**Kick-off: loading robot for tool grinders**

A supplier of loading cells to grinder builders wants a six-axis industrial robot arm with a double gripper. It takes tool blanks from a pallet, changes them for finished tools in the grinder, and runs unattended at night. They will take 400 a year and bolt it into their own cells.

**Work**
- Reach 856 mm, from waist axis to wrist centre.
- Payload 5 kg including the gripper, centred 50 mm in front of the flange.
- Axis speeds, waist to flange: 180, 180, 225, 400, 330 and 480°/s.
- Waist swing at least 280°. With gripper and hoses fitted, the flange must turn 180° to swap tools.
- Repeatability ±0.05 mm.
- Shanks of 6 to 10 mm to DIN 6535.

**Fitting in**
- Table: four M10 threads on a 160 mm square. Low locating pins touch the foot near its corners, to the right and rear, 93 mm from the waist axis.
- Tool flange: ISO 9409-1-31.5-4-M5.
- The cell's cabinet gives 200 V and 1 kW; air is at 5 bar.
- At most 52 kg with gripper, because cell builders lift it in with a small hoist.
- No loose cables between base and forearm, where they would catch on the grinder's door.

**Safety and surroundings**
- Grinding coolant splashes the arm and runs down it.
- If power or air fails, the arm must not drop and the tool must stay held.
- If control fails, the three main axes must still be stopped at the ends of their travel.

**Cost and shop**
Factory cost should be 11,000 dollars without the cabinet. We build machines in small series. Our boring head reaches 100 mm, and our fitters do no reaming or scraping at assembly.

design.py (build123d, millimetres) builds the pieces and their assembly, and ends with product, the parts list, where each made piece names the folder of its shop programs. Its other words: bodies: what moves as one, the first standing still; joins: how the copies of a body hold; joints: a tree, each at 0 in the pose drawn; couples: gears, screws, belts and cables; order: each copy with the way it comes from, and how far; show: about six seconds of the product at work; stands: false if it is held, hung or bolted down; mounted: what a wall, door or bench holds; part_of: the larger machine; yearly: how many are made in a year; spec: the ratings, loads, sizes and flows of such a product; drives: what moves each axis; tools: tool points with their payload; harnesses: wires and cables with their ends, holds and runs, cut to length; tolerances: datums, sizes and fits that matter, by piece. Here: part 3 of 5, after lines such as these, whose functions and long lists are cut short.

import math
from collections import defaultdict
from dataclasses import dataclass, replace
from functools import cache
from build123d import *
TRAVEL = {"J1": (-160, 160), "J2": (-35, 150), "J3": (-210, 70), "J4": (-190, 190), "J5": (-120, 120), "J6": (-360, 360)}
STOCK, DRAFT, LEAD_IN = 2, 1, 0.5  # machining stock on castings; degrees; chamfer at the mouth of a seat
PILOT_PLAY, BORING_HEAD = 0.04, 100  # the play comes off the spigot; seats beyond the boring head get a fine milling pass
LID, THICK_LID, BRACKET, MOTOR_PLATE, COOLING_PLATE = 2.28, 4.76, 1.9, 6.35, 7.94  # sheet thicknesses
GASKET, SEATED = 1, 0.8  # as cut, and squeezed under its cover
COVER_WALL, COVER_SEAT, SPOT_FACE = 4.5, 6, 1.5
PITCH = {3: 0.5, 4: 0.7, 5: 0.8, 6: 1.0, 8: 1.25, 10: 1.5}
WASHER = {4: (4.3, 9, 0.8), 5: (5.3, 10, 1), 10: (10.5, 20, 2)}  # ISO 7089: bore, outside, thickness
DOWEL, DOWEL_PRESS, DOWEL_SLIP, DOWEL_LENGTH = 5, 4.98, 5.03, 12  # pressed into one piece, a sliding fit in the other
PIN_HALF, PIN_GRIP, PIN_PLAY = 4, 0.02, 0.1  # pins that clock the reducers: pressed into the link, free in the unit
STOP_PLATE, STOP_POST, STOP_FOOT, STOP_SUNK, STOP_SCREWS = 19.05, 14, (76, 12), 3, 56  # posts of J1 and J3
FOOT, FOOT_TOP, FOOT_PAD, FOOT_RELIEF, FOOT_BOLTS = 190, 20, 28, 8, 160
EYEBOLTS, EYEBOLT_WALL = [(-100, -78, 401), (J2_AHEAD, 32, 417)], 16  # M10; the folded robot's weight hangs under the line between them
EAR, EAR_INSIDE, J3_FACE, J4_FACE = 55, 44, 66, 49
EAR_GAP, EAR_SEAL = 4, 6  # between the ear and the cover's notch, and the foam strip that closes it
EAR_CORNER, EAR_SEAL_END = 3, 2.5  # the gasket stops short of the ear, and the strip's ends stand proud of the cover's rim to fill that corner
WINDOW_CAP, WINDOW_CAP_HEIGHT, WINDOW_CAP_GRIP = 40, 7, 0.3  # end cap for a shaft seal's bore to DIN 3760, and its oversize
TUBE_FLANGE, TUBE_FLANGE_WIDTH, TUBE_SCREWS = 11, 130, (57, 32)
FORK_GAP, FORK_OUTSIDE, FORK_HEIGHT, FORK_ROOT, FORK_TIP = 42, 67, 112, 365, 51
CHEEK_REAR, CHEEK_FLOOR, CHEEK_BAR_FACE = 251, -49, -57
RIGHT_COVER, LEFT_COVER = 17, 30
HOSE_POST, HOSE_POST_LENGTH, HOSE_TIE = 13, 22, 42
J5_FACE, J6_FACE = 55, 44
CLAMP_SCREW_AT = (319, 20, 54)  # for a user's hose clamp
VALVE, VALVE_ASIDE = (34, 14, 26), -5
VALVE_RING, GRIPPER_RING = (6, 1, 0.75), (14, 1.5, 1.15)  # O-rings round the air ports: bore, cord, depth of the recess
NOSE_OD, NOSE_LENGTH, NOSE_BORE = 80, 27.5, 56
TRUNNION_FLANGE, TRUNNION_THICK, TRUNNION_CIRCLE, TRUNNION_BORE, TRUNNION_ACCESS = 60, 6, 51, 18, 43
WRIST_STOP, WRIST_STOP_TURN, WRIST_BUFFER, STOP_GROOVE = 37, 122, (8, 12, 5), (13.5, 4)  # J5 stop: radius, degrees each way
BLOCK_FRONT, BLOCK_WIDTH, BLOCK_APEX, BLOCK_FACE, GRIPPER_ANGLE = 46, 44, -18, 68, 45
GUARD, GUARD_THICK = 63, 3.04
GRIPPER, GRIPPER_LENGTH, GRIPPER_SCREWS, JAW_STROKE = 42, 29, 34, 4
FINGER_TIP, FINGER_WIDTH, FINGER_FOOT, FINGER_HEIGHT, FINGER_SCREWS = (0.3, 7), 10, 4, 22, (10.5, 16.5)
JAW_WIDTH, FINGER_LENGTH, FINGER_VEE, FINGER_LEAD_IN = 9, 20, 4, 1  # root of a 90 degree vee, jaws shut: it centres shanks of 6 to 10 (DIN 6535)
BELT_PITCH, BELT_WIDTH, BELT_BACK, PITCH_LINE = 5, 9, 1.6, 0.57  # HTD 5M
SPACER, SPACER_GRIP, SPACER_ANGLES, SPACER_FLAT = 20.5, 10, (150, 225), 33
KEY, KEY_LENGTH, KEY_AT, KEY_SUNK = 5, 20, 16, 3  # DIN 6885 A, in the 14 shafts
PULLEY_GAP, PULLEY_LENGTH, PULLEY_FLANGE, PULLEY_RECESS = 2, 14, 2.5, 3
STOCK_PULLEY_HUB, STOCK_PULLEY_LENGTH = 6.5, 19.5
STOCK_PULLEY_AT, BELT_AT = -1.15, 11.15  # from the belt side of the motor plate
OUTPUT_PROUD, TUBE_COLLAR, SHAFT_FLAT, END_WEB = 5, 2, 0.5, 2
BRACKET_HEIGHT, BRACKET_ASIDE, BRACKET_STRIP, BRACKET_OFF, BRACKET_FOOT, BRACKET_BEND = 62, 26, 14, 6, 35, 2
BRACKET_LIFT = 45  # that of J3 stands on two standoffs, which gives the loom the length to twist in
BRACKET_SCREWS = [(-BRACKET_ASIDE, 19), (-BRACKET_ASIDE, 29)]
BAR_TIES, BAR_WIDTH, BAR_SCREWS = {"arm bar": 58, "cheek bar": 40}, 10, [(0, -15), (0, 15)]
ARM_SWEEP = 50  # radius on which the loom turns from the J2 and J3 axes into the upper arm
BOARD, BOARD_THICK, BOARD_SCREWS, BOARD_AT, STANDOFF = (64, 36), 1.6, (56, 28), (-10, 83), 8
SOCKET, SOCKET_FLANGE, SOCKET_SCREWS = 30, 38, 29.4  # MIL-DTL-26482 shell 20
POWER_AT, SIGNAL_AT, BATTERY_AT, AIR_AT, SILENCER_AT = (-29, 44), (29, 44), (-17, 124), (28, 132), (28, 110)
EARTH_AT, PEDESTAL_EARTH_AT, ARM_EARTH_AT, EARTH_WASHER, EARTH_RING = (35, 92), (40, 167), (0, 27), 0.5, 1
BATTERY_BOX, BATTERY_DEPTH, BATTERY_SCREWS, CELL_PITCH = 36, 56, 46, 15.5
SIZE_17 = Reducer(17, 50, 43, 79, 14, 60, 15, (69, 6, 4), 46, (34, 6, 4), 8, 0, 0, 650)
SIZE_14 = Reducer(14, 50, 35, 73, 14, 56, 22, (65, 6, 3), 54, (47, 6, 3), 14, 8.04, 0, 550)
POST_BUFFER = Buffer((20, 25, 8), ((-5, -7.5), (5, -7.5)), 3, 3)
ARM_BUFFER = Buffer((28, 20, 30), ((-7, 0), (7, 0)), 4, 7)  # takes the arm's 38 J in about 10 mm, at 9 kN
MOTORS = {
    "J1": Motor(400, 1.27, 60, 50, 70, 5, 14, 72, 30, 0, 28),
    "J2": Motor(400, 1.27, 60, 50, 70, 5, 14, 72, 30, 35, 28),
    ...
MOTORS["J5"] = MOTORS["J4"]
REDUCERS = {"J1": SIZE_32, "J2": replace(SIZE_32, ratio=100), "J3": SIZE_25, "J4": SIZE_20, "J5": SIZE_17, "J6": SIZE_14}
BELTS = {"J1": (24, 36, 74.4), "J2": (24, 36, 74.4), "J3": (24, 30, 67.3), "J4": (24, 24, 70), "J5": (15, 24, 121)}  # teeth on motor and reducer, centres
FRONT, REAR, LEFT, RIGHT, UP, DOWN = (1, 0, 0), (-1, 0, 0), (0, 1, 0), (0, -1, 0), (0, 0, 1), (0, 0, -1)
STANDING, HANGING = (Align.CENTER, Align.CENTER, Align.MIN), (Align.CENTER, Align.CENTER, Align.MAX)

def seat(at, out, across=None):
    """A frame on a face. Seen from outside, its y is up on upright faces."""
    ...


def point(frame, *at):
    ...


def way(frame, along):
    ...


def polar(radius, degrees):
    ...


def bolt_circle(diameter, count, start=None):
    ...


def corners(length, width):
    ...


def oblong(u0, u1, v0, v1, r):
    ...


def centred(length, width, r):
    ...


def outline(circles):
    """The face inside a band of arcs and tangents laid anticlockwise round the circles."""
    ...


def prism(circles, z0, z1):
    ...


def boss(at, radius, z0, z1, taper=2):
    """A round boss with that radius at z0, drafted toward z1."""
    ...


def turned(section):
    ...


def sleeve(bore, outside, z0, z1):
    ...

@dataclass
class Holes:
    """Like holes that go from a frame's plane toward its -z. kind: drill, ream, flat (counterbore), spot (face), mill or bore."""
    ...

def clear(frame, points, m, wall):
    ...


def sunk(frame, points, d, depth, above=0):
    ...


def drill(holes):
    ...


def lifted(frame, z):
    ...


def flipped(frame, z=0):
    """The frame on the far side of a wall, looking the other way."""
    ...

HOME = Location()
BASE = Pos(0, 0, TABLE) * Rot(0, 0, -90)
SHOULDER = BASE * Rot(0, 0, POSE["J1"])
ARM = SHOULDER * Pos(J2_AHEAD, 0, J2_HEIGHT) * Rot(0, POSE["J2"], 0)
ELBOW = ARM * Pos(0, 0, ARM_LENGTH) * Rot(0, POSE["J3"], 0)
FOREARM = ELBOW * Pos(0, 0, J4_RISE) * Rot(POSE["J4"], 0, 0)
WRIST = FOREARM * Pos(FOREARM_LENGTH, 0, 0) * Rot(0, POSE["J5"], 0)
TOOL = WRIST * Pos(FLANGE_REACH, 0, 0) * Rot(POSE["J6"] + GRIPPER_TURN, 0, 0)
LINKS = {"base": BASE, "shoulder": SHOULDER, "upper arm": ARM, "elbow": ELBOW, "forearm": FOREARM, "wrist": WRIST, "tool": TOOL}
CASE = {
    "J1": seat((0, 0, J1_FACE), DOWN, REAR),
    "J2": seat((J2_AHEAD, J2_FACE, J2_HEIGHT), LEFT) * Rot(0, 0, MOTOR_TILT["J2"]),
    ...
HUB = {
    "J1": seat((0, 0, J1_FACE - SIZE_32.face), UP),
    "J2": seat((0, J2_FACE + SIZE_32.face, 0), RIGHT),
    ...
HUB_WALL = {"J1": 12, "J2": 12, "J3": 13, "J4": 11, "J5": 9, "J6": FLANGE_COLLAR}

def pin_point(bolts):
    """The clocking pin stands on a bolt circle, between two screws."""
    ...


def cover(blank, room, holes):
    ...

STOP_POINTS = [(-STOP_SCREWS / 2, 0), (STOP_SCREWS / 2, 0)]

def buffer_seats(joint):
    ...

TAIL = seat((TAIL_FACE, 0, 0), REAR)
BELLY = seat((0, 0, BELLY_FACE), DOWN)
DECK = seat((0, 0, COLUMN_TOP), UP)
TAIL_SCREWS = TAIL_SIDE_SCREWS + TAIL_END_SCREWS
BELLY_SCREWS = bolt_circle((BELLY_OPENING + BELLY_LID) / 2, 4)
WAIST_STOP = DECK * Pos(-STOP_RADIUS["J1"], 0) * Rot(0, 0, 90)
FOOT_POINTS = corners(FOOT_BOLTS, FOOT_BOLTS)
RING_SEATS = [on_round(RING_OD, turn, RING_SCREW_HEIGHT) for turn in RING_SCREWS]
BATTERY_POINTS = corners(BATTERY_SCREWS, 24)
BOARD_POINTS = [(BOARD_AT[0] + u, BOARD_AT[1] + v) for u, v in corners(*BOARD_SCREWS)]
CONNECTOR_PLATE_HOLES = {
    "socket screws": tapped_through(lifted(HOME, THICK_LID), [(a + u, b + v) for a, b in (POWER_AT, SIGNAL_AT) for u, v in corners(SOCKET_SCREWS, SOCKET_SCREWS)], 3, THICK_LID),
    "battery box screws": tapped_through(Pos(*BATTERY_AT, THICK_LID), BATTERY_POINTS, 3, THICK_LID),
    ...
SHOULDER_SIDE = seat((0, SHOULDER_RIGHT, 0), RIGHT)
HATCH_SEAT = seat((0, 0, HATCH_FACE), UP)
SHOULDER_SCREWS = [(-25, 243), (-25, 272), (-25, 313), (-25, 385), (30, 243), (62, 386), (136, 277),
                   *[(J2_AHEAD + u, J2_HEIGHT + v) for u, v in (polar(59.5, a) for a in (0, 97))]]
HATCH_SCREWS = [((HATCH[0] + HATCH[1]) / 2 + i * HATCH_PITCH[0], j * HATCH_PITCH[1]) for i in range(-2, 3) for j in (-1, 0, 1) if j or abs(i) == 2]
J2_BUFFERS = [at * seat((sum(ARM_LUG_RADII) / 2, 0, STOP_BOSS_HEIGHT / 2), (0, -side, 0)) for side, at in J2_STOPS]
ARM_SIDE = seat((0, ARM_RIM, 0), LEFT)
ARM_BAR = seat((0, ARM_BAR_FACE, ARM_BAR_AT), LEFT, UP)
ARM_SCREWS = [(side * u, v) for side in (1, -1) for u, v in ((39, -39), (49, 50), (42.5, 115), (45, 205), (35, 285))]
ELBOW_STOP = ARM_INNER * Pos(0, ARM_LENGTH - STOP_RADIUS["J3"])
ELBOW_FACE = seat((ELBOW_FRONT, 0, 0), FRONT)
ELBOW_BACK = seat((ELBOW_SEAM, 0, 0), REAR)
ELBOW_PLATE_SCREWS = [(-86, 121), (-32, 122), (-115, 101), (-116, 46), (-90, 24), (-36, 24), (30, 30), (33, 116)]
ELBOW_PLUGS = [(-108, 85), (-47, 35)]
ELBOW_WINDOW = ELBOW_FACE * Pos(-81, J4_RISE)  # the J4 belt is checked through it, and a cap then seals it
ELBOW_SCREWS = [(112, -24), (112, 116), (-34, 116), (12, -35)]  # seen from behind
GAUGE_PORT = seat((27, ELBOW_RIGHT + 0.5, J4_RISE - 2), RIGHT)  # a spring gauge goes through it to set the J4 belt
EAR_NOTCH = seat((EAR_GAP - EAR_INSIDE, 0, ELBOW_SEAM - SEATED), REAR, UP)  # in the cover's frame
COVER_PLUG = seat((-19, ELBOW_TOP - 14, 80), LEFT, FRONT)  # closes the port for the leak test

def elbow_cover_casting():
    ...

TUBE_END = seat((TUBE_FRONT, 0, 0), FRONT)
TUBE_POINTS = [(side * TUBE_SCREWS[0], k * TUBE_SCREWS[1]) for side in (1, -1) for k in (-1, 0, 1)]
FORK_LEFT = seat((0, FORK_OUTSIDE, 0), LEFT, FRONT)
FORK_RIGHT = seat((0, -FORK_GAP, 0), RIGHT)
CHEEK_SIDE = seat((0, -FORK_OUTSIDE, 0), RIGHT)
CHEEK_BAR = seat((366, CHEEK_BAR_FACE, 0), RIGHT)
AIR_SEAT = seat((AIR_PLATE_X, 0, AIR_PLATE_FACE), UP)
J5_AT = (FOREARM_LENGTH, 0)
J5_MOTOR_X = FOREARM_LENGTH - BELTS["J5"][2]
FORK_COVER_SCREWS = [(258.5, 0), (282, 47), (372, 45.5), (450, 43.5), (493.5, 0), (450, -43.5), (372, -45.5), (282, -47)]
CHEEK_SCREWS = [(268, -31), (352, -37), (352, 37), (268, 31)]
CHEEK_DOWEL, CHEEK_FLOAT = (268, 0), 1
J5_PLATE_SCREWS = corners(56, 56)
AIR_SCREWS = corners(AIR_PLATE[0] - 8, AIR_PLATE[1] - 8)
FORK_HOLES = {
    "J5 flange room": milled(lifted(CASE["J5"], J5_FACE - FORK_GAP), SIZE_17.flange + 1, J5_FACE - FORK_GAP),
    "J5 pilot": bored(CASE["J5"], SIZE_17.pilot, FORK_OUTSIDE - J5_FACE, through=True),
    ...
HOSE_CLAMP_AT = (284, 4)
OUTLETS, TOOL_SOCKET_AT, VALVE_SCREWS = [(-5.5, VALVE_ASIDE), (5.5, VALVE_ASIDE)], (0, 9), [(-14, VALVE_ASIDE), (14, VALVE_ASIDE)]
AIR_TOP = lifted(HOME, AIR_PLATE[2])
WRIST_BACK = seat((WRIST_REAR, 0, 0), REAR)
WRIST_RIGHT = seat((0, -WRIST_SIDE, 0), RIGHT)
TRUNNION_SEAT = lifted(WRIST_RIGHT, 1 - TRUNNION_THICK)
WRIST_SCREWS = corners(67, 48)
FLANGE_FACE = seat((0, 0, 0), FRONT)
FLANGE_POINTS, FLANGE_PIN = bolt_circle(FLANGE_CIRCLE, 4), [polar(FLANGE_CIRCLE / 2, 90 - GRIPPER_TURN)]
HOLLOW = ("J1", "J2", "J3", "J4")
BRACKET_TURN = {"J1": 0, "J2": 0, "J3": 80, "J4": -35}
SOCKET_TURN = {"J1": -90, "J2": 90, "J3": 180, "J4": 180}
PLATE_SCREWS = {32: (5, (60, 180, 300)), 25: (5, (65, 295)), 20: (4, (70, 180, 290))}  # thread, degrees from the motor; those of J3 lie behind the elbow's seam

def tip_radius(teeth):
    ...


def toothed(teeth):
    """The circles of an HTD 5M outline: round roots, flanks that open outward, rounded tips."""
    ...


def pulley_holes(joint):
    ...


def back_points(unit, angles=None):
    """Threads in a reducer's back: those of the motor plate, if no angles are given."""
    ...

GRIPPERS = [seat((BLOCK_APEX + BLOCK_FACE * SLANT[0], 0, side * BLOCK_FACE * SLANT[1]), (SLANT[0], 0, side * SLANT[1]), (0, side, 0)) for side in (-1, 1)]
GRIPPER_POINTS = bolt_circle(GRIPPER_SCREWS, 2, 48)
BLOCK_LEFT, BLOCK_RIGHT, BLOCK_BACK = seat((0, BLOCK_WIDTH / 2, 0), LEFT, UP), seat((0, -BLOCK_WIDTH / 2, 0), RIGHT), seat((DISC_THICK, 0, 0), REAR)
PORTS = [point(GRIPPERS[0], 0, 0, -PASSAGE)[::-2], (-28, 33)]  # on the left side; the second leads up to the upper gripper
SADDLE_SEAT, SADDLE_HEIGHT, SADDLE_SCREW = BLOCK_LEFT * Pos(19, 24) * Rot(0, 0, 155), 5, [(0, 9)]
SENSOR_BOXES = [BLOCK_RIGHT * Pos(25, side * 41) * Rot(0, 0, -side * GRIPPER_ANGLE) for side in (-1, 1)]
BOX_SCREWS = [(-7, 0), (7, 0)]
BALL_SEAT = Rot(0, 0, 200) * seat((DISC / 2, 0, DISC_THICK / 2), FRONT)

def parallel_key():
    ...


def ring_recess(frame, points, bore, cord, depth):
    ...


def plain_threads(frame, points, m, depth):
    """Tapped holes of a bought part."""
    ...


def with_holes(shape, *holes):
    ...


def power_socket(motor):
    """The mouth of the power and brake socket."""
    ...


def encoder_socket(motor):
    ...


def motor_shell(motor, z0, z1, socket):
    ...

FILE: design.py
def stator(motor):
    with BuildPart() as piece:
        add(prism(centred(motor.frame, motor.frame, 3), -7, 0))
        add(motor_shell(motor, -motor.stator, -7, not motor.brake))
        Cylinder((motor.pilot - PILOT_PLAY) / 2, 2.5, align=STANDING)
        drill({"screws": clear(HOME, bolt_circle(motor.circle, 4), motor.thread, 7)})
        add(boss((0, 0), motor.shaft / 2 + 0.03, -motor.stator, 3, 0), mode=Mode.SUBTRACT)
        add(boss((0, 0), motor.rotor / 2 + 0.4, 10 - motor.stator, -10, 0), mode=Mode.SUBTRACT)
    return piece.part


def key_seat(motor):
    return seat((motor.shaft / 2 - KEY_SUNK, 0, KEY_AT), FRONT, UP)


def rotor_threads(motor):
    return [plain_threads(lifted(HOME, motor.shaft_length), [(0, 0)], 3, 7)] if motor is MOTORS["J6"] else []


def rotor(motor):
    r, core, tail, tip = motor.shaft / 2, motor.rotor / 2, -motor.stator - motor.brake - 8, motor.shaft_length
    with BuildPart() as piece:
        add(turned([(0, tail), (r, tail), (r, 10.1 - motor.stator), (core, 10.1 - motor.stator), (core, -10.1), (r, -10.1), (r, tip, LEAD_IN), (0, tip)]))
        add(boss((0, 0), motor.frame / 2 - 8, tail, tail + 1, 0))  # code disc
        if motor.brake:
            add(boss((0, 0), motor.frame / 2 - 8, -motor.stator - 3.2, -motor.stator - 7.8, 0))  # friction disc
        if motor.large:
            add(key_seat(motor) * parallel_key(), mode=Mode.SUBTRACT)
        else:
            with Locations((r - SHAFT_FLAT, 0, 3)):
                Box(2, motor.shaft, tip, align=(Align.MIN, Align.CENTER, Align.MIN), mode=Mode.SUBTRACT)
        drill(dict(enumerate(rotor_threads(motor))))
    return piece.part


def brake(motor):
    with BuildPart() as piece:
        add(motor_shell(motor, -motor.stator - motor.brake, -motor.stator, True))
        add(boss((0, 0), motor.shaft / 2 + 1, -motor.stator - motor.brake, -motor.stator, 0), mode=Mode.SUBTRACT)
        add(boss((0, 0), motor.frame / 2 - 7, -motor.stator - 3, -motor.stator - 8, 0), mode=Mode.SUBTRACT)
    return piece.part


def encoder(motor):
    top, r = -motor.stator - motor.brake, motor.frame / 2 - 3
    with BuildPart() as piece:
        add(turned([(0, top - motor.encoder), (r, top - motor.encoder, 2), (r, top), (r - 3, top), (r - 3, top - 10), (0, top - 10)]))
        with Locations(encoder_socket(motor)):
            Box(12, 7, 5, align=HANGING)
    return piece.part


def stock_pulley(teeth, bore, keyed=False):
    tip, shoulder = tip_radius(teeth), STOCK_PULLEY_HUB + 1
    with BuildPart() as piece:
        with BuildSketch(Plane.XY.offset(shoulder)):
            add(outline(toothed(teeth)))
            Circle(bore / 2, mode=Mode.SUBTRACT)
        extrude(amount=STOCK_PULLEY_LENGTH - shoulder)
        add(sleeve(bore, 2 * tip + 5, STOCK_PULLEY_HUB, shoulder))
        add(sleeve(bore, bore + 12, 0, STOCK_PULLEY_HUB))
        if teeth < 20:
            add(sleeve(bore, 2 * tip + 5, STOCK_PULLEY_LENGTH - 1, STOCK_PULLEY_LENGTH))
        if keyed:
            Box(bore / 2 + KEY - KEY_SUNK + 0.3, KEY + 0.03, STOCK_PULLEY_LENGTH, align=(Align.MIN, Align.CENTER, Align.MIN), mode=Mode.SUBTRACT)
        drill(dict(enumerate(pulley_threads(bore))))
    return piece.part


def pulley_threads(bore):
    return [plain_threads(Rot(0, 0, turn) * seat((bore / 2 + 6, 0, STOCK_PULLEY_HUB / 2), FRONT), [(0, 0)], 4, 7) for turn in (0, 90)]


def belt(joint):
    small, large, centres = BELTS[joint]
    inside = [(0, 0, tip_radius(large)), (centres, 0, tip_radius(small))]
    with BuildPart() as piece:
        with BuildSketch():
            add(outline([(u, v, r + BELT_BACK) for u, v, r in inside]))
            add(outline(inside), mode=Mode.SUBTRACT)
        extrude(amount=BELT_WIDTH / 2, both=True)
    return piece.part


def round_socket():
    with BuildPart() as piece:
        add(turned([(0, -12), (SOCKET / 2, -12), (SOCKET / 2, 18), (SOCKET / 2 - 2, 18), (SOCKET / 2 - 2, 6), (0, 6)]))
        add(prism(centred(SOCKET_FLANGE, SOCKET_FLANGE, 3), 0, 3))
        drill({"screws": clear(lifted(HOME, 3), corners(SOCKET_SCREWS, SOCKET_SCREWS), 3, 3)})
    return piece.part


BATTERY_THREAD = plain_threads(lifted(HOME, 3), [(0, 0)], 3, 9)
CELLS = corners(CELL_PITCH, CELL_PITCH)


def battery_box():
    with BuildPart() as piece:
        add(prism(centred(BATTERY_BOX, BATTERY_BOX, 4), 3 - BATTERY_DEPTH, 0))
        add(prism(centred(BATTERY_SCREWS + 8, BATTERY_BOX + 4, 4), 0, 3))
        drill({"cells": sunk(lifted(HOME, 3), CELLS, 14.7, 50.4), "screws": clear(lifted(HOME, 3), BATTERY_POINTS, 3, 3), "lid": BATTERY_THREAD})
    return piece.part


def battery_lid():
    return with_holes(prism(centred(BATTERY_BOX, BATTERY_BOX, 4), 0, 3), clear(lifted(HOME, 3), [(0, 0)], 3, 3))

def cell():
    return turned([(0, 0), (7.15, 0, 0.4), (7.15, 49.1, 0.4), (2.55, 49.1), (2.55, 50.3), (0, 50.3)])


def hexagon(flats, z0, z1):
    with BuildPart() as piece:
        with BuildSketch(Plane.XY.offset(z0)):
            RegularPolygon(flats / 2, 6, major_radius=False)
        extrude(amount=z1 - z0)
    return piece.part


def air_inlet():
    with BuildPart() as piece:
        add([hexagon(19, 0, 12), boss((0, 0), 8, 0, -12, 0)])
        drill({"port": sunk(lifted(HOME, 12), [(0, 0)], 13.16, 10), "bore": Holes(lifted(HOME, 12), [(0, 0)], 4, 24, through=True)})  # G1/4
    return piece.part


def inlet_nut():
    return with_holes(hexagon(19, -5, 0), Holes(HOME, [(0, 0)], 16, 5, through=True))


STANDOFF_THREAD = plain_threads(lifted(HOME, STANDOFF), [(0, 0)], 3, 6)
LONG_STANDOFF_THREAD = plain_threads(lifted(HOME, BRACKET_LIFT), [(0, 0)], 4, 9)


def standoff(socket, flats, stud):
    with BuildPart() as piece:
        add([hexagon(flats, 0, socket.frame.position.Z), boss((0, 0), socket.thread / 2, 0, -stud, 0)])
        drill({"thread": socket})
    return piece.part


VALVE_THREADS = plain_threads(HOME, VALVE_SCREWS, 3, 8)


def valve_block():
    with BuildPart() as piece:
        with Locations((0, VALVE_ASIDE)):
            Box(*VALVE, align=HANGING)
        drill({"screws": VALVE_THREADS, "outlets": sunk(HOME, OUTLETS, 2.5, 8), "seals": ring_recess(HOME, OUTLETS, *VALVE_RING)})
    return piece.part


FITTING_HEIGHT, FITTING_REACH = 11, 15


def elbow_fitting():
    with BuildPart() as piece:
        add([hexagon(8, 0, 5), boss((0, 0), 2.5, 0, -4, 0), boss((0, 0), 4.5, 5, FITTING_HEIGHT + 6, 0)])
        add(seat((0, 0, FITTING_HEIGHT), FRONT) * sleeve(4, 10, 0, FITTING_REACH))
        add(boss((0, 0), 1.25, -4, FITTING_HEIGHT, 0), mode=Mode.SUBTRACT)
        add(seat((0, 0, FITTING_HEIGHT), FRONT) * boss((0, 0), 2, -1.5, FITTING_REACH, 0), mode=Mode.SUBTRACT)
    return piece.part


def tool_socket():
    with BuildPart() as piece:
        add([hexagon(10, 0, 3), boss((0, 0), 4, -8, 9, 0)])
    return piece.part


PLUG_HEIGHT, PLUG_REACH = 12, 19


def angled_plug():
    with BuildPart() as piece:
        add(turned([(4, 0), (5.2, 0), (5.2, PLUG_HEIGHT + 5, 1.5), (0, PLUG_HEIGHT + 5), (0, 6), (4, 6)]))
        add(seat((0, 0, PLUG_HEIGHT), FRONT) * boss((0, 0), 4.6, 0, PLUG_REACH, 4))
    return piece.part


SENSOR_SUNK = 6.5  # leaves a wall of 2 to the cylinder, through which the switch feels the piston's magnet
SENSOR_SEAT = seat((0, GRIPPER / 2 - SENSOR_SUNK, 15), LEFT, DOWN)
SENSOR_LENGTH, JAW_TOP = 30, GRIPPER_LENGTH + 3
JAW_THREADS = plain_threads(lifted(HOME, JAW_TOP), [(x, 0) for x in FINGER_SCREWS], 3, 6)


def gripper_body():
    top = lifted(HOME, GRIPPER_LENGTH)
    with BuildPart() as piece:
        add(turned([(0, 0), (GRIPPER / 2, 0, 0.5), (GRIPPER / 2, GRIPPER_LENGTH, 1.5), (0, GRIPPER_LENGTH)]))
        with Locations((0, 0, GRIPPER_LENGTH - 6)):
            Box(GRIPPER, JAW_WIDTH, 6, align=STANDING, mode=Mode.SUBTRACT)
            Box(GRIPPER, JAW_WIDTH + 2, 3, align=STANDING, mode=Mode.SUBTRACT)
            with Locations(*[(side * 5, side * 1.75) for side in (1, -1)]):
                Box(26, 3.5, 4, align=HANGING, mode=Mode.SUBTRACT)
        drill({"heads": sunk(top, GRIPPER_POINTS, 6, 6), "screws": clear(top, GRIPPER_POINTS, 3, GRIPPER_LENGTH),
               "air": sunk(flipped(HOME), [(0, 0)], 3, 6), "seal": ring_recess(flipped(HOME), [(0, 0)], *GRIPPER_RING),
               "sensor": sunk(lifted(SENSOR_SEAT, 9), [(0, 0)], 8, 9)})
    return piece.part


def gripper_jaw():
    floor = GRIPPER_LENGTH - 5.97
    with BuildPart() as piece:
        with Locations((10, 0, floor)):
            Box(18.4, JAW_WIDTH - 0.06, JAW_TOP - floor, align=STANDING)
            Box(18.4, JAW_WIDTH + 1.9, 2.94, align=STANDING)
        with Locations((2, 1.75, floor)):
            Box(18, 3, 3.6, align=HANGING)  # rack
        drill({"screws": JAW_THREADS})
    return piece.part


def sensor_box():
    return with_holes(prism(centred(26, 13, 2), 0, 13), clear(lifted(HOME, 13), BOX_SCREWS, 3, 13), sunk(lifted(HOME, 13), BOX_SCREWS, 6, 2))


def grommet():
    return turned([(2, 0, 1), (TRUNNION_BORE / 2 + 0.5, 0, 1), (TRUNNION_BORE / 2 + 0.5, 6, 1), (2, 6, 1)])


def silencer():
    with BuildPart() as piece:
        add([hexagon(8, 0, 3), boss((0, 0), 2.5, 0, -4.5, 0), boss((0, 0), 3.5, 3, 9, 5)])
        add(boss((0, 0), 1.25, -4.5, 7, 0), mode=Mode.SUBTRACT)
    return piece.part


def ear_seal():
    """Follows the edge of the elbow cover's notch; both its ends press on the housing's rim."""
    drawn = (EAR_SEAL + EAR_GAP) / 2  # half squeezed
    with BuildPart() as piece:
        add(cover(*elbow_cover_casting(), {}))
        add(EAR_NOTCH * boss((0, 0), EAR + EAR_GAP, 0, 20, 0), mode=Mode.INTERSECT)
        add(EAR_NOTCH * boss((0, 0), EAR + EAR_GAP - drawn, drawn, 20, 0), mode=Mode.SUBTRACT)
        extrude(piece.faces().filter_by_position(Axis.Z, -0.01, 0.01), (EAR_SEAL_END + SEATED) / 2, dir=DOWN)
    return piece.part


def window_cap():
    r = (WINDOW_CAP + WINDOW_CAP_GRIP) / 2
    return turned([(0, 0), (r, 0, LEAD_IN), (r, -WINDOW_CAP_HEIGHT, LEAD_IN), (r - 2, -WINDOW_CAP_HEIGHT), (r - 2, -1.5), (0, -1.5)])


def lock_nut():
    return with_holes(hexagon(13, 0, 4), Holes(lifted(HOME, 4), [(0, 0)], 8, 4, through=True))


def tie_saddle():
    with BuildPart() as piece:
        add(prism(oblong(-4.5, 4.5, -5, 13, 2), 0, 2))
        Box(9, 6, SADDLE_HEIGHT, align=STANDING)
        with Locations((0, 0, 2)):
            Box(5, 6, 1.6, align=STANDING, mode=Mode.SUBTRACT)
        drill({"screw": clear(lifted(HOME, 2), SADDLE_SCREW, 3, 2)})
    return piece.part


def setting_ball():
    with BuildPart() as piece:
        add([boss((0, 0), 2, 0, -6, 0), boss((0, 0), 3.5, 0, 22, 0)])
        with Locations((0, 0, 25)):
            Sphere(6.5)
    return piece.part


# ================================================================ circuit board
ENCODER_PINS = {"+5V": range(1, 7), "GND": range(7, 13), "VBAT": range(13, 19)}  # of its socket J3, one of each for every axis


def make_encoder_supply_board():
    with BuildPart() as piece:
        with BuildSketch():
            Rectangle(*BOARD)
            with Locations(*corners(*BOARD_SCREWS)):
                Circle(1.6, mode=Mode.SUBTRACT)
        extrude(amount=BOARD_THICK)
    return piece.part


# ================================================================ where every copy goes, in the order of assembly
PLACES, BODIES, SCREWS, JOINS, NAMED = defaultdict(list), defaultdict(list), {}, [], {}
CARRIER = {"J1": "shoulder", "J2": "shoulder", "J3": "elbow", "J4": "elbow", "J5": "forearm", "J6": "wrist"}
OUTPUT = {"J1": "base", "J2": "upper arm", "J3": "upper arm", "J4": "forearm", "J5": "wrist", "J6": "tool"}
UNIT = {joint: LINKS[CARRIER[joint]] * CASE[joint] for joint in CASE}
PLATE = {joint: flipped(UNIT[joint], -REDUCERS[joint].depth - SPACER) for joint in HOLLOW}
PLATE["J5"] = FOREARM * FORK_LEFT * Pos(J5_MOTOR_X - 8, 0)
MOTOR = {joint: flipped(PLATE[joint] * Pos(BELTS[joint][2], 0), MOTORS[joint].plate) * Rot(0, 0, SOCKET_TURN[joint]) for joint in HOLLOW}
MOTOR["J5"] = PLATE["J5"] * Pos(8, 0) * Rot(0, 0, 180)
MOTOR["J6"] = lifted(UNIT["J6"], -SIZE_14.depth)
BOTTOM_LID = flipped(BASE * BELLY, SEATED + THICK_LID)
REAR_PLATE = lifted(BASE * TAIL, SEATED + THICK_LID)
BRACKETS = {joint: lifted(PLATE[joint], MOTORS[joint].plate + BRACKET_LIFT * (joint == "J3")) * Rot(0, 0, BRACKET_TURN[joint]) for joint in HOLLOW}
BRACKETS |= {"base": lifted(BOTTOM_LID, THICK_LID), "forearm": FOREARM * flipped(TUBE_END)}
EARTHS = {"plate": flipped(REAR_PLATE * Pos(*EARTH_AT), -THICK_LID), "pedestal": BASE * TAIL * Pos(*PEDESTAL_EARTH_AT), "arm": ARM * ARM_BAR * Pos(*ARM_EARTH_AT)}
WAY_IN = {"J1": [(0, 0, 180)], "J2": [(0, -180, 0)], "J3": [(0, -18, 0), (-180, 0, 0)], "J4": [(-180, 0, 0)]}
VALVE_FACE = lifted(FOREARM * AIR_SEAT, SEATED)
AIR_FACE = VALVE_FACE * AIR_TOP
HOSE_HOLDER = FOREARM * CHEEK_SIDE * Pos(*HOSE_CLAMP_AT, SEATED + RIGHT_COVER + HOSE_POST_LENGTH) * Rot(0, 0, 16)
OUTLET_FITTINGS = [AIR_FACE * Pos(*at) * Rot(0, 0, -90) for at in OUTLETS]
GRIPPER_FITTINGS = [TOOL * BLOCK_LEFT * Pos(*at) * Rot(0, 0, turn) for at, turn in zip(PORTS, (25, 0))]
SADDLE = TOOL * SADDLE_SEAT
TOOL_PLUG = AIR_FACE * Pos(*TOOL_SOCKET_AT, 3) * Rot(0, 0, 205)
GROMMET = lifted(WRIST * TRUNNION_SEAT, 5)
SENSOR_PLUGS = [lifted(TOOL * face * SENSOR_SEAT, SENSOR_LENGTH - 6) for face in GRIPPERS]


def put(piece, body, *places):
    """Notes copies of a piece on a body and gives their names."""
    names = [f"{piece}-{len(PLACES[piece]) + k + 1}" for k in range(len(places))]
    PLACES[piece] += places
    BODIES[body] += names
    return names


def step(copies, frame=None, travel=60, side=1):
    """A step of the order: the copies come in along the frame's z."""
    return {"put": copies, "from": way(frame, (0, 0, side)), "travel": travel} if frame else {"put": copies}


def led(one, frame, *moves):
    """The same step by several straight moves, from its place outward."""
    return {"put": one["put"], "path": [way(frame, move) for move in moves]}


def fit(piece, body, place, travel=60, side=1, key=None):
    names = put(piece, body, place)
    NAMED[key or piece] = names[0]
    return step(names, place, travel, side)


def screws(m, length, body, frame, points, kind="Cap", locked=True):
    """Thread lock also seals the holes that are tapped through a wall. It is kept off the battery holder's ABS."""
    name = f"{kind} screw M{m}x{length}" + (", thread lock" if locked else "")
    SCREWS[name] = {"bought": f"{'ISO7380' if kind == 'Button' else 'ISO4762'} M{m}x{length}", "finish": "blackened steel"}
    if kind == "Washer":
        shank = {"male": True, "d": m, "pitch": PITCH[m], "from": (0, 0, 0), "to": (0, 0, WASHER[m][2] - length)}
        SCREWS[name] |= {"bought": f"socket head screw with captive washer, DIN 6900-1, M{m}x{length}", "material": "steel", "threads": [shank]}
    return step(put(name, body, *[frame * Pos(*at) for at in points]), frame, length + 2)


def dowels(host, body, frame, points, d=DOWEL, length=DOWEL_LENGTH):
    names = put(f"Dowel {d}x{length}", body, *[frame * Pos(*at, -length / 2) for at in points])
    JOINS.extend([name, host, "press"] for name in names)
    return step(names, frame, length + 3)


def flange_pin(joint, host):
    return dowels(host, CARRIER[joint], UNIT[joint], pin_point(REDUCERS[joint].case_bolts), REDUCERS[joint].pin, 2 * PIN_HALF)


def output_pin(joint, host):
    return dowels(host, OUTPUT[joint], LINKS[OUTPUT[joint]] * HUB[joint], pin_point(REDUCERS[joint].output_bolts), REDUCERS[joint].pin, 2 * PIN_HALF)


def group(name, *steps):
    first, *rest = steps
    return {"group": name, "steps": [{"put": first["put"]} if "put" in first else first, *rest]}


def motor_name(motor):
    return f"{motor.watts} W {'brake ' if motor.brake else ''}motor"


def input_steps(joint):
    """Pulley and spacer go onto a hollow reducer on the bench."""
    unit, body, back = REDUCERS[joint], CARRIER[joint], lifted(PLATE[joint], -SPACER)
    return [fit(f"Hollow pulley {BELTS[joint][1]}T", f"{joint} input", lifted(back, PULLEY_GAP), key=(joint, "large pulley")),
            screws(3, 16, f"{joint} input", lifted(back, PULLEY_GAP + PULLEY_LENGTH), pulley_holes(joint)["screw holes"].points),
            fit(f"Size {unit.size} spacer", body, back), screws(3, 16, body, lifted(back, SPACER_GRIP), back_points(unit, SPACER_ANGLES))]


def reducer_group(joint):
    unit, at, name = REDUCERS[joint], UNIT[joint], REDUCERS[joint].name
    turning = flipped(LINKS[OUTPUT[joint]] * HUB[joint], unit.face)
    parts = [*put(f"{name} circular spline", CARRIER[joint], at), *put(f"{name} crossed roller outer ring", CARRIER[joint], at), *put(f"{name} lip seal", CARRIER[joint], at),
             *put(f"{name} crossed roller inner ring", OUTPUT[joint], turning), *put(f"{name} flexspline", OUTPUT[joint], turning), *put(f"{name} wave generator", f"{joint} input", at)]
    NAMED[joint, "mesh"] = [parts[5], parts[4]]
    NAMED[joint, "ring"] = parts[1]
    return group(f"{joint} reducer", step(parts), fit(f"Size {unit.size} O-ring", CARRIER[joint], lifted(at, -3.85), 60, -1), *(input_steps(joint) if joint in HOLLOW else []))


def reducer_steps(joint, length):
    unit = REDUCERS[joint]
    circle, count, m = unit.case_bolts
    return [reducer_group(joint), step([f"@{joint} reducer"], UNIT[joint], 160),
            screws(m, length, CARRIER[joint], lifted(UNIT[joint], unit.height - m - 0.5), bolt_circle(circle, count))]


def cable_tube(joint):
    unit = REDUCERS[joint]
    return fit(f"Size {unit.size} cable tube", OUTPUT[joint], flipped(LINKS[OUTPUT[joint]] * HUB[joint], unit.face), 90)


def output_screws(joint, length):
    circle, count, m = REDUCERS[joint].output_bolts
    return screws(m, length, OUTPUT[joint], flipped(LINKS[OUTPUT[joint]] * HUB[joint], -HUB_WALL[joint]), bolt_circle(circle, count))


def motor_parts(joint):
    motor, name, at = MOTORS[joint], motor_name(MOTORS[joint]), MOTOR[joint]
    for part in ("stator", "encoder", "brake")[:3 if motor.brake else 2]:
        NAMED[joint, part] = put(f"{name} {part}", CARRIER[joint], at)[0]
    NAMED[joint, "rotor"] = put(f"{name} rotor", f"{joint} rotor" if joint in BELTS else f"{joint} input", at)[0]
    return [NAMED[joint, part] for part in ("stator", "rotor", "encoder", "brake") if (joint, part) in NAMED]


def pulley_steps(teeth, bore, body, at, key, keyed=False):
    seats = (KEY_SUNK - KEY if keyed else SHAFT_FLAT, 0)  # the first set screw bears on the key or the flat
    return [fit(f"Pulley {teeth}T bore {bore}", body, at, 30, key=key),
            *[fit("Set screw, thread lock", body, lifted(at * hole.frame, -flat), 8) for hole, flat in zip(pulley_threads(bore), seats)]]


def motor_group(joint):
    """Motor, plate and pulley, built on the bench."""
    motor, body, at = MOTORS[joint], CARRIER[joint], MOTOR[joint]
    return group(f"{joint} motor", fit(f"Size {REDUCERS[joint].size} motor plate", body, PLATE[joint]), step(motor_parts(joint), at, 40, -1),
                 screws(motor.thread, 16 if motor.large else 12, body, flipped(at, -7), bolt_circle(motor.circle, 4)),
                 *([fit("Parallel key", f"{joint} rotor", at * key_seat(motor), 8)] if motor.large else []),
                 *pulley_steps(BELTS[joint][0], motor.shaft, f"{joint} rotor", lifted(at, motor.plate + STOCK_PULLEY_AT), (joint, "small pulley"), motor.large),
                 *(bracket_steps(joint, body) if joint in HOLLOW else []))


def bracket_steps(key, body, length=8):
    posts = [fit("Long standoff", body, BRACKETS[key] * Pos(*at, -BRACKET_LIFT), 150) for at in BRACKET_SCREWS if key == "J3"]
    return [*posts, fit("Cable bracket", body, BRACKETS[key], 150, key=(key, "bracket")), screws(4, length, body, lifted(BRACKETS[key], BRACKET), BRACKET_SCREWS, "Button")]


def drive_steps(joint):
    """The belt is laid in the spacer; the motor's pulley enters its open loop, and the plate is drawn back to tension it."""
    unit, motor, body, plate = REDUCERS[joint], MOTORS[joint], CARRIER[joint], PLATE[joint]
    link, moves, m = LINKS[body], WAY_IN[joint], PLATE_SCREWS[unit.size][0]
    return [led(fit(f"Size {unit.size} belt", body, lifted(plate, -BELT_AT), key=(joint, "belt")), link, *moves),
            motor_group(joint), led(step([f"@{joint} motor"]), link, *moves),
            led(screws(m, 40 if motor.large else 35, body, lifted(plate, motor.plate), back_points(unit), "Washer"), plate, (0, 0, 160))]


def cover_steps(piece, seal, body, frame, points, thick, m=4, length=16, kind="Cap", travel=60):
    at = LINKS[body] * frame
    return [fit(seal, body, at, travel), fit(piece, body, lifted(at, SEATED), travel), screws(m, length, body, lifted(at, SEATED + thick), points, kind)]


def earth_steps(key, body, ring=EARTH_RING):
    return [fit("Toothed washer", body, EARTHS[key], 10), fit("Earth screw", body, lifted(EARTHS[key], EARTH_WASHER + ring), 10, key=(key, "earth"))]


def buffer_steps(piece, pad, length, body, place):
    return [fit(piece, body, place, 20), screws(pad.thread, length, body, lifted(place, pad.grip), pad.screws)]


def stop_steps(piece, joint, body, frame):
    at = frame * Pos(0, STOP_PLATE / 2, -STOP_SUNK) * Rot(90, 0, 0)
    return [group(f"{joint} stop", fit(piece, body, at), *[one for face in buffer_seats(joint) for one in buffer_steps("Post buffer", POST_BUFFER, 8, body, at * face)]),
            step([f"@{joint} stop"], frame), screws(8, 25, body, lifted(frame, STOP_FOOT[1] - STOP_SUNK), STOP_POINTS)]


def gripper_steps(number):
    at = TOOL * GRIPPERS[number - 1]
    jaws = {f"jaw {number}{side}": at * Rot(0, 0, turn) for side, turn in (("a", 0), ("b", 180))}
    steps = [group(f"gripper {number}", fit("Gripper body", "tool", at), *[led(fit("Gripper jaw", body, place), place, (40, 0, 0)) for body, place in jaws.items()],
                   fit("Gripper O-ring", "tool", lifted(at, GRIPPER_RING[2] / 2), 10, -1)),
             step([f"@gripper {number}"], at, 30), screws(3, 30, "tool", lifted(at, GRIPPER_LENGTH - 6), GRIPPER_POINTS)]
    for body, place in jaws.items():
        steps += [fit("Finger", body, lifted(place, JAW_TOP), 20), screws(3, 8, body, lifted(place, JAW_TOP + FINGER_FOOT), JAW_THREADS.points)]
    box = TOOL * SENSOR_BOXES[number - 1]
    return [*steps, fit("Proximity switch", "tool", at * SENSOR_SEAT, 15), fit("Switch lock nut", "tool", lifted(at * SENSOR_SEAT, SENSOR_SUNK), 30),
            fit("Sensor plug", "tool", SENSOR_PLUGS[number - 1], 15),
            fit(("Sensor junction box", "Sensor terminal box")[number - 1], "tool", box, 40), screws(3, 16, "tool", lifted(box, 11), BOX_SCREWS)]


CHEEK_BEARING = FOREARM * FORK_RIGHT * Pos(*J5_AT, 1)
ELBOW_COVER_SEAT = lifted(ELBOW * ELBOW_BACK, SEATED)
BOARD_SEAT = flipped(REAR_PLATE * Pos(*BOARD_AT), -THICK_LID - STANDOFF) * Rot(0, 0, 180)
BATTERY = REAR_PLATE * Pos(*BATTERY_AT)
ORDER = [
    step(put("Pedestal", "base", BASE)), output_pin("J1", "Pedestal-1"),
    fit("Waist ring", "base", BASE * DECK), *[screws(4, 10, "base", BASE * DECK * at, [(0, 0)], "Button") for at in RING_SEATS],
    *stop_steps("Waist stop", "J1", "base", BASE * WAIST_STOP),
    group("shoulder", fit("Shoulder", "shoulder", SHOULDER), flange_pin("J1", "Shoulder-1"), flange_pin("J2", "Shoulder-1"),
          *[one for face in J2_BUFFERS for one in buffer_steps("Arm buffer", ARM_BUFFER, 16, "shoulder", SHOULDER * face)],
          step(put("Eyebolt plug", "shoulder", *[SHOULDER * Pos(*at) for at in EYEBOLTS]), SHOULDER, 15), *reducer_steps("J1", 25), *reducer_steps("J2", 25),
          *drive_steps("J1"), *drive_steps("J2"), cable_tube("J1"), cable_tube("J2")),
    step(["@shoulder"], BASE), output_screws("J1", 25),
    group("upper arm", fit("Upper arm", "upper arm", ARM), output_pin("J2", "Upper arm-1"), output_pin("J3", "Upper arm-1"),
          *stop_steps("Elbow stop", "J3", "upper arm", ARM * ELBOW_STOP),
          fit("Plug bar", "upper arm", ARM * ARM_BAR, key="arm bar"), screws(4, 8, "upper arm", lifted(ARM * ARM_BAR, BRACKET), BAR_SCREWS, "Button"),
          *earth_steps("arm", "upper arm")),
    step(["@upper arm"], UNIT["J2"]), output_screws("J2", 25),
    group("elbow", fit("Elbow housing", "elbow", ELBOW), flange_pin("J3", "Elbow housing-1"), flange_pin("J4", "Elbow housing-1"), *reducer_steps("J3", 25), *reducer_steps("J4", 20),
          *drive_steps("J4"), *drive_steps("J3"), cable_tube("J3"), cable_tube("J4"), fit("Set screw, thread lock", "elbow", ELBOW * GAUGE_PORT, 10),
          fit("Window cap", "elbow", lifted(ELBOW * ELBOW_WINDOW, -LEAD_IN), 20),
          *cover_steps("Elbow plate", "Elbow plate gasket", "elbow", ELBOW_FACE, ELBOW_PLATE_SCREWS, LID, 4, 10, "Button"),
          screws(6, 12, "elbow", lifted(ELBOW * ELBOW_FACE, SEATED + LID), ELBOW_PLUGS, "Button")),
    step(["@elbow"], UNIT["J3"], 60, -1), output_screws("J3", 25),
    group("tube", fit("Forearm tube", "forearm", FOREARM), output_pin("J4", "Forearm tube-1")), step(["@tube"], UNIT["J4"]), TUBE_BOLTED := output_screws("J4", 20),
    group("fork", fit("Fork", "forearm", FOREARM), dowels("Fork-1", "forearm", FOREARM * flipped(TUBE_END), FORK_HOLES["tube dowels"].points), flange_pin("J5", "Fork-1"),
          screws(4, 8, "forearm", FOREARM * Pos(*CLAMP_SCREW_AT), [(0, 0)], "Button"), *bracket_steps("forearm", "forearm"), *reducer_steps("J5", 16),
          *pulley_steps(BELTS["J5"][1], SIZE_17.shaft, "J5 input", UNIT["J5"] * Pos(0, 0, -SIZE_17.depth - 1) * Rot(180, 0, 0), ("J5", "large pulley")),
          motor_group("J5"), step(["@J5 motor"], PLATE["J5"], 100), screws(4, 16, "forearm", lifted(PLATE["J5"], MOTOR_PLATE), J5_PLATE_SCREWS, "Washer"),
          # The belt is endless: it is hooked over the flanged pulley and slid onto the other
          {"put": fit("Size 17 belt", "forearm", lifted(UNIT["J5"], J5_FACE - FORK_OUTSIDE - MOTOR_PLATE - BELT_AT), key=("J5", "belt"))["put"], "in_place": "wound"},
          group("wrist body", fit("Wrist body", "wrist", WRIST), output_pin("J5", "Wrist body-1"), flange_pin("J6", "Wrist body-1"),
                *cover_steps("Wrist lid", "Wrist gasket", "wrist", WRIST_BACK, WRIST_SCREWS, THICK_LID, 4, 12, "Button")),
          step(["@wrist body"], UNIT["J5"], 120), output_screws("J5", 16),
          group("J6 drive", reducer_group("J6"), step(["@J6 reducer"]), step(motor_parts("J6"), MOTOR["J6"], 40, -1),
                screws(4, 12, "wrist", flipped(MOTOR["J6"], -7), bolt_circle(MOTORS["J6"].circle, 4)),
                screws(3, 8, "J6 input", lifted(MOTOR["J6"], MOTORS["J6"].shaft_length + END_WEB), [(0, 0)]),
                dowels(NAMED["J6", "ring"], "wrist", lifted(UNIT["J6"], SIZE_14.height), pin_point(SIZE_14.case_bolts), SIZE_14.pin, 2 * PIN_HALF)),
          step(["@J6 drive"], UNIT["J6"], 110), fit("Wrist nose", "wrist", lifted(UNIT["J6"], 0.5)),
          screws(3, 30, "wrist", lifted(UNIT["J6"], NOSE_LENGTH - 3.5), bolt_circle(*SIZE_14.case_bolts[:2])),
          fit("Flange O-ring", "tool", lifted(UNIT["J6"], SIZE_14.face - 2 - GRIPPER_RING[2] / 2)),
          group("flange", fit("Tool flange", "tool", TOOL * FLANGE_FACE), output_pin("J6", "Tool flange-1")), step(["@flange"], UNIT["J6"]), output_screws("J6", 12),
          fit("Trunnion", "wrist", WRIST * TRUNNION_SEAT), screws(3, 8, "wrist", lifted(WRIST * TRUNNION_SEAT, TRUNNION_THICK - 3.2), bolt_circle(TRUNNION_CIRCLE, 4)),
          WRIST_STOP_SCREW := screws(5, 12, "wrist", WRIST * WRIST_RIGHT, [(-WRIST_STOP, 0)]), fit("Wrist stop buffer", "wrist", WRIST * WRIST_RIGHT * Pos(-WRIST_STOP, 0), 10),
          step([*put("Cheek bearing inner ring", "wrist", CHEEK_BEARING), *put("Cheek bearing outer ring", "forearm", CHEEK_BEARING)], CHEEK_BEARING),
          dowels("Fork-1", "forearm", FOREARM * FORK_RIGHT, [CHEEK_DOWEL]),
          step(put("Fork cheek", "forearm", FOREARM), CHEEK_BEARING), screws(5, 16, "forearm", FOREARM * seat((0, CHEEK_FLOOR, 0), RIGHT), CHEEK_SCREWS),
          fit("Grommet", "wrist", GROMMET, 30), fit("Cable bar", "forearm", FOREARM * CHEEK_BAR, key="cheek bar"), screws(4, 8, "forearm", lifted(FOREARM * CHEEK_BAR, BRACKET), BAR_SCREWS, "Button"),
          group("valves", fit("Valve block", "forearm", VALVE_FACE), step(put("Valve O-ring", "forearm", *[VALVE_FACE * Pos(*at, -VALVE_RING[2] / 2) for at in OUTLETS]), VALVE_FACE, 10),
                fit("Air plate", "forearm", VALVE_FACE, 20), screws(3, 12, "forearm", AIR_FACE, VALVE_SCREWS),
                fit("Tool socket", "forearm", AIR_FACE * Pos(*TOOL_SOCKET_AT), 20), step(put("Elbow fitting", "forearm", *OUTLET_FITTINGS), AIR_FACE, 20)),
          fit("Air plate gasket", "forearm", FOREARM * AIR_SEAT), step(["@valves"], AIR_FACE), screws(3, 12, "forearm", AIR_FACE, AIR_SCREWS)),
    step(["@fork"], UNIT["J4"], 90),  # this face and the cheek's are closed with flange sealant
    *[led(screws(5, 20, "forearm", FOREARM * flipped(TUBE_END, -TUBE_FLANGE), row), FOREARM, (-22, 0, 0), (0, 20 * side, 0), (0, 0, 200))
      for side, row in ((1, TUBE_POINTS[:3]), (-1, TUBE_POINTS[3:]))],
    group("bottom lid", fit("Bottom lid", "base", BOTTOM_LID), *bracket_steps("base", "base", 6)),
    fit("Bottom gasket", "base", BASE * BELLY), step(["@bottom lid"], BASE * BELLY, 90), screws(4, 12, "base", lifted(BASE * BELLY, SEATED + THICK_LID), BELLY_SCREWS, "Button"),
    group("connector plate", fit("Connector plate", "base", lifted(REAR_PLATE, -THICK_LID)),
          fit("Air inlet", "base", REAR_PLATE * Pos(*AIR_AT), 20), fit("Air inlet nut", "base", REAR_PLATE * Pos(*AIR_AT, -THICK_LID), 20, -1),
          fit("Power socket", "base", REAR_PLATE * Pos(*POWER_AT), 20), fit("Signal socket", "base", REAR_PLATE * Pos(*SIGNAL_AT), 20),
          screws(3, 6, "base", lifted(REAR_PLATE, 3), CONNECTOR_PLATE_HOLES["socket screws"].points),
          fit("Battery box", "base", BATTERY), screws(3, 6, "base", lifted(BATTERY, 3), BATTERY_POINTS, locked=False),
          fit("Exhaust silencer", "base", REAR_PLATE * Pos(*SILENCER_AT), 10), *earth_steps("plate", "base"),
          step(put("Standoff", "base", *[flipped(REAR_PLATE * Pos(*at), -THICK_LID) for at in BOARD_POINTS]), BOARD_SEAT, 10), fit("Encoder supply board", "base", BOARD_SEAT, 80),
          screws(3, 6, "base", lifted(BOARD_SEAT, BOARD_THICK), corners(*BOARD_SCREWS))),
    fit("Connector gasket", "base", BASE * TAIL), step(["@connector plate"], REAR_PLATE, 70), screws(4, 12, "base", REAR_PLATE, TAIL_SCREWS, "Button"),
    *earth_steps("pedestal", "base", 0),  # takes the earth cable from the cabinet
    *cover_steps("Shoulder lid", "Shoulder lid gasket", "shoulder", HATCH_SEAT, HATCH_SCREWS, THICK_LID, 4, 16, "Button"),
    *cover_steps("Shoulder cover", "Shoulder gasket", "shoulder", SHOULDER_SIDE, SHOULDER_SCREWS, COVER_SEAT - SPOT_FACE),
    *cover_steps("Arm cover", "Arm gasket", "upper arm", ARM_SIDE, ARM_SCREWS, COVER_SEAT),
    fit("Elbow gasket", "elbow", ELBOW * ELBOW_BACK, 130),

    group("elbow cover", fit("Elbow cover", "elbow", ELBOW_COVER_SEAT), fit("Ear seal", "elbow", ELBOW_COVER_SEAT, 60, -1),
          fit("Set screw, thread lock", "elbow", ELBOW_COVER_SEAT * COVER_PLUG, 10)),
    step(["@elbow cover"], ELBOW_COVER_SEAT, 130), screws(5, 20, "elbow", lifted(ELBOW_COVER_SEAT, 10), ELBOW_SCREWS),
    *cover_steps("Belt cover", "Fork gasket", "forearm", FORK_LEFT, FORK_COVER_SCREWS, COVER_SEAT),
    *cover_steps("Cheek cover", "Fork gasket", "forearm", CHEEK_SIDE, FORK_COVER_SCREWS, COVER_SEAT),
    step(put("Cell", "base", *[BATTERY * Pos(*at, -47.4) for at in CELLS]), BATTERY), fit("Battery lid", "base", lifted(BATTERY, 3), 20),
    screws(3, 10, "base", lifted(BATTERY, 6), [(0, 0)], locked=False),
    *[led(step(put(piece, "base", BASE * Pos(u, v, z))), BASE, (0, 0, 60), (0, 4 * v, 0))
      for piece, z in (("Foot washer", FOOT_TOP - WASHER[10][2]), ("Foot bolt", FOOT_TOP)) for u, v in FOOT_POINTS],
    fit("Dowel 5x20", "tool", TOOL * FLANGE_FACE * Pos(*FLANGE_PIN[0], -6), 20), fit("Gripper disc", "tool", TOOL * FLANGE_FACE),
    step(put("Gripper block", "tool", TOOL), TOOL * FLANGE_FACE), fit("Front plate", "tool", lifted(TOOL * FLANGE_FACE, BLOCK_FRONT)),
    screws(5, 55, "tool", lifted(TOOL * FLANGE_FACE, BLOCK_FRONT + GUARD_THICK), FLANGE_POINTS), *gripper_steps(1), *gripper_steps(2),
    step(put("Elbow fitting", "tool", *GRIPPER_FITTINGS), TOOL * BLOCK_LEFT, 40), fit("Setting ball", "tool", TOOL * FLANGE_FACE * BALL_SEAT, 15),
    fit("Tie saddle", "tool", SADDLE, 40), screws(3, 6, "tool", lifted(SADDLE, 2), SADDLE_SCREW),
    fit("Hose post", "forearm", lifted(HOSE_HOLDER, -HOSE_POST_LENGTH)), fit("Hose holder", "forearm", HOSE_HOLDER), screws(6, 35, "forearm", lifted(HOSE_HOLDER, THICK_LID), [(0, 0)]),
    fit("Tool plug", "forearm", TOOL_PLUG, 20),
]
JOINS += [["Grommet-1", "Trunnion-1", "press"], ["Cheek bearing inner ring-1", "Trunnion-1", "press"], ["Ear seal-1", "Elbow cover-1", "glue"],
          ["Wrist stop buffer-1", *WRIST_STOP_SCREW["put"], "press"], ["Window cap-1", "Elbow housing-1", "press"]]


# ================================================================ wiring
# The controller stands in its own cabinet, with the six servo amplifiers and the two-channel stop chain that drops their contactors and the brakes' 24 V.
# J1 and J6 lift no weight and have no brake: in a stop their amplifiers short the windings.
# rail                     source                            load                                       way
# 200 V, three phases, x6  servo amplifiers                  J1, J2 2.8 A; J3 2.1; J4, J5 0.9; J6 0.6   power socket, AWG22 and AWG24 (peaks of 3 x)
# 24 V brakes              brake output, off in a stop       J2 to J5, 0.3 A each                       power socket, AWG26
# earth                    cabinet's earth bar               motor frames, upper arm, connector plate   power socket; the pedestal has a screw of its own
# 24 V encoder feed        cabinet's control supply          supply board, 0.23 A                       signal socket, AWG22, 0.5 A fuse on the board
# 5.1 V encoders           converter on the supply board     6 x 0.15 A, 4.75 V at least                AWG26; J6, the farthest, loses 0.18 V when warm
# 6 V backup               four AA cells in the pedestal     6 x 0.05 mA                                diode and 220 ohms on the supply board, AWG28
# encoder data             servo card, RS-485                six encoders                               signal socket, a screened twisted pair each
# 24 V tool                two outputs and two inputs        valves 2 x 0.05 A, switches 2 x 0.01 A     signal socket, AWG28, tool socket
# air, 5 bar               the cell's regulator              valve block, two grippers                  inlet, 4 mm tube inside, 6 mm tubes outside
# spent air                valve block                       silencer on the connector plate            through the hollow links
PAIR, INNER_TUBE, OUTER_TUBE, TOOL_CABLE, SENSOR_CABLE = 2.2, 4, 7, 4, 2.8
AMPS = {400: 2.8, 300: 2.1, 100: 0.9, 50: 0.6}


def end(on, by, frame, **more):
    """A wire end on a copy, or hanging in a link; its wires leave along the frame's z."""
    return {"body" if on in LINKS else "on": on, "by": by, "at": point(frame, 0, 0, 0), "out": way(frame, UP), "row": way(frame, FRONT), **more}


def tie(on, frame, at, along):
    return {"tie": on, "at": point(frame, *at), "along": way(frame, along)}


def bracket_tie(key, bundle):
    return tie(NAMED[key, "bracket"], BRACKETS[key], (0, BRACKET_OFF - bundle / 2, BRACKET_HEIGHT), UP)


def bar_tie(key, frame, side, bundle):
    return tie(NAMED[key], frame, (side * BAR_TIES[key], 0, BRACKET + bundle / 2), FRONT)


def helix(radius, z0, z1):
    """A slack turn round a frame's axis: it takes the joint's travel by bending, not by twist."""
    return [(*polar(radius, 60 * k), z0 + (z1 - z0) * k / 6) for k in range(7)]


def spiral(radius, z0, z1, hand=1):
    """A slack turn that opens out from a frame's axis and leaves along its x."""
    course = ((0.15, 0, 0), (0.45, 15, 0.45), (0.8, 50, 0.8), (1, 100, 1), (1, 155, 1), (1, 210, 1), (0.95, 265, 0.9))
    return [(*polar(radius * out, hand * turn), z0 + (z1 - z0) * up) for out, turn, up in course]


def sweep_out(z):
    """A quarter turn from a frame's axis to its x, at the height z. The joint twists it and leaves its shape alone."""
    return [(ARM_SWEEP - u, 0, z - ARM_SWEEP + v) for u, v in (polar(ARM_SWEEP, turn) for turn in (0, 30, 60))]


def sleeved(via):
    return {"via": via, "cover": "braid"}


def run(first, length, last, frame=HOME, *points):
    return [first, length, *[point(frame, *at) for at in points], last]


PIGTAIL_PLUG = FOREARM * seat((297, -26, 27), FRONT)  # behind the cheek's window
ENDS = {
    "power": end("Power socket-1", "solder", flipped(REAR_PLATE * Pos(*POWER_AT), -12)),
    "signal": end("Signal socket-1", "solder", flipped(REAR_PLATE * Pos(*SIGNAL_AT), -12)),
    "earth": end(NAMED["plate", "earth"], "ring M4", EARTHS["plate"] * seat((0, 0, EARTH_WASHER), LEFT, UP)),
    "arm earth": end(NAMED["arm", "earth"], "ring M4", EARTHS["arm"] * seat((0, 0, EARTH_WASHER), REAR, UP)),
    "air": end("Air inlet-1", "fitting", flipped(REAR_PLATE * Pos(*AIR_AT), -12)),
    "feed": {"board": "Encoder supply board-1", "ref": "J1"},
    "supply": {"board": "Encoder supply board-1", "ref": "J3"},
    "valves": end("Valve block-1", "JST GH 3", VALVE_FACE * seat((9, VALVE_ASIDE, -VALVE[2]), DOWN)),
    "valve air": end("Valve block-1", "fitting", flipped(VALVE_FACE * Pos(-6, VALVE_ASIDE), -VALVE[2])),
    "tool": end("forearm", "DF11 2x2", flipped(PIGTAIL_PLUG), mates="Tool pigtail.plug"),
}
TOOL_NETS = (("+24V", "brown"), ("OPEN2", "white"), ("0V", "blue"), ("OPEN1", "black"))  # M8 pins 1 to 4
WIRES = [["+24V_IN", "signal.1", "feed.1", "AWG22 red", 0.23], ["GND", "signal.2", "feed.2", "AWG22 black", 0.23], ["PE", "power.33", "earth.1", "AWG20 green-yellow"],
         ["PE", "power.34", "arm earth.1", "AWG22 flex PTFE 600 V green-yellow"],
         *[[net, f"signal.{21 + k}", f"valves.{1 + k}", f"AWG28 flex PTFE {colour}", 0.1] for k, (net, colour) in enumerate((("VALVE1", "violet"), ("VALVE2", "grey"), ("VALVE0V", "blue")))],
         *[[net, f"signal.{24 + k}", f"tool.{1 + k}", f"AWG28 flex PTFE {colour}", 0.02] for k, (net, colour) in enumerate(TOOL_NETS)]]
WRIST_PLUGS = {"motor": ("Micro-Fit 2x2", FOREARM * seat((292, -40, -17), RIGHT)), "encoder": ("DF11 2x3", FOREARM * seat((292, -40, 17), RIGHT, UP))}


def motor_wires(joint, source, first, load):
    motor = MOTORS[joint]
    phases = [(f"{joint}U", "red"), (f"{joint}V", "white"), (f"{joint}W", "black"), ("PE", "green-yellow")]
    return [[net, f"{source}.{first + k}", f"{load}.{1 + k}", f"AWG{22 if motor.large else 24} flex PTFE 600 V {colour}", 0 if net == "PE" else AMPS[motor.watts]]
            for k, (net, colour) in enumerate(phases)]


def encoder_wires(source, pins, load):
    return [[net, f"{source}.{pin}", f"{load}.{1 + k}", f"AWG{size} flex PTFE {colour}", amps]
            for k, (net, pin, size, colour, amps) in enumerate(zip(ENCODER_PINS, pins, (26, 26, 28), ("red", "black", "orange"), (0.15, 0.15, 0.001)))]


def data_pair(joint, source, first, load, last):
    cores = ((f"{joint}DATA+", "blue", 0.02), (f"{joint}DATA-", "white", 0.02), ("SCREEN", "screen", 0))
    return {"kind": "2x0.08 screened twisted pair, flex PTFE robot cable", "d": PAIR, "from": source, "to": load,
            "cores": [[net, str(first + k), str(last + k), colour, amps] for k, (net, colour, amps) in enumerate(cores)]}


for n, joint in enumerate(TRAVEL):
    motor, key = MOTORS[joint], "a sleeve with the axis number"
    if joint == "J6":
        ENDS |= {f"J6 {part}": end("forearm", by, flipped(at), mates=f"Wrist.{part} plug", keyed=key) for part, (by, at) in WRIST_PLUGS.items()}
    else:
        ENDS[f"{joint} motor"] = end(NAMED[joint, "brake" if motor.brake else "stator"], f"Micro-Fit 2x{3 if motor.brake else 2}", MOTOR[joint] * power_socket(motor), keyed=key)
        ENDS[f"{joint} encoder"] = end(NAMED[joint, "encoder"], "JST GH 6", MOTOR[joint] * encoder_socket(motor), keyed=key)
    WIRES += motor_wires(joint, "power", 4 * n + 1, f"{joint} motor") + encoder_wires("supply", [pins[n] for pins in ENCODER_PINS.values()], f"{joint} encoder")
    WIRES += [[f"{joint}BRAKE{k}", f"power.{22 + 2 * n + k}", f"{joint} motor.{4 + k}", "AWG26 flex PTFE 600 V brown", 0.3] for k in (1, 2) if motor.brake]
WRIST_WIRES = motor_wires("J6", "motor plug", 1, "motor") + encoder_wires("encoder plug", (1, 2, 3), "encoder")
CONTACTS = [(0, 0), *bolt_circle(6.6, 6), *bolt_circle(13.2, 14), *bolt_circle(20, 20)]  # insert 20-41
for name, at, count in (("power", POWER_AT, 34), ("signal", SIGNAL_AT, 27)):
    ENDS[name]["pins"] = {str(k + 1): point(REAR_PLATE * Pos(*at), *CONTACTS[k], -12) for k in range(count)}

# The loom parts under the upper arm's cover, between the two ties of the plug bar. The base section goes through its cable tubes with these plugs first,
# one by one, and the arm section with its motor plugs first. The belts of J1 to J4 come off over the loose ends. Ties are closed with their axis at mid-travel.
SECTIONS = {"Base": ("power", "signal", "earth", "air", "feed", "supply", "J1", "J2", "arm earth"), "Arm": ("J3", "J4", "J5", "J6", "valve", "tool")}
PARTING = {  # housing, place across and above the bar, the ends that it serves
    "elbow power": ("Micro-Fit 2x6", (-12, 10), ("J3 motor", "J4 motor")),
    "wrist power": ("Micro-Fit 2x5", (11, 10), ("J5 motor", "J6 motor")),
    "elbow signal": ("DF11 2x8", (-13, 22), ("J3 encoder", "J4 encoder", "valves")),
    "wrist signal": ("DF11 2x9", (14, 22), ("J5 encoder", "J6 encoder", "tool")),
    "air union": ("fitting", (-29, 9), ("valve air",)),
}
LOOMS = {name: {"name": name, "after": TUBE_BOLTED["put"][-1], "ends": {key: one for key, one in ENDS.items() if key.startswith(own)}, "wires": [], "cables": []}
         for name, own in SECTIONS.items()}
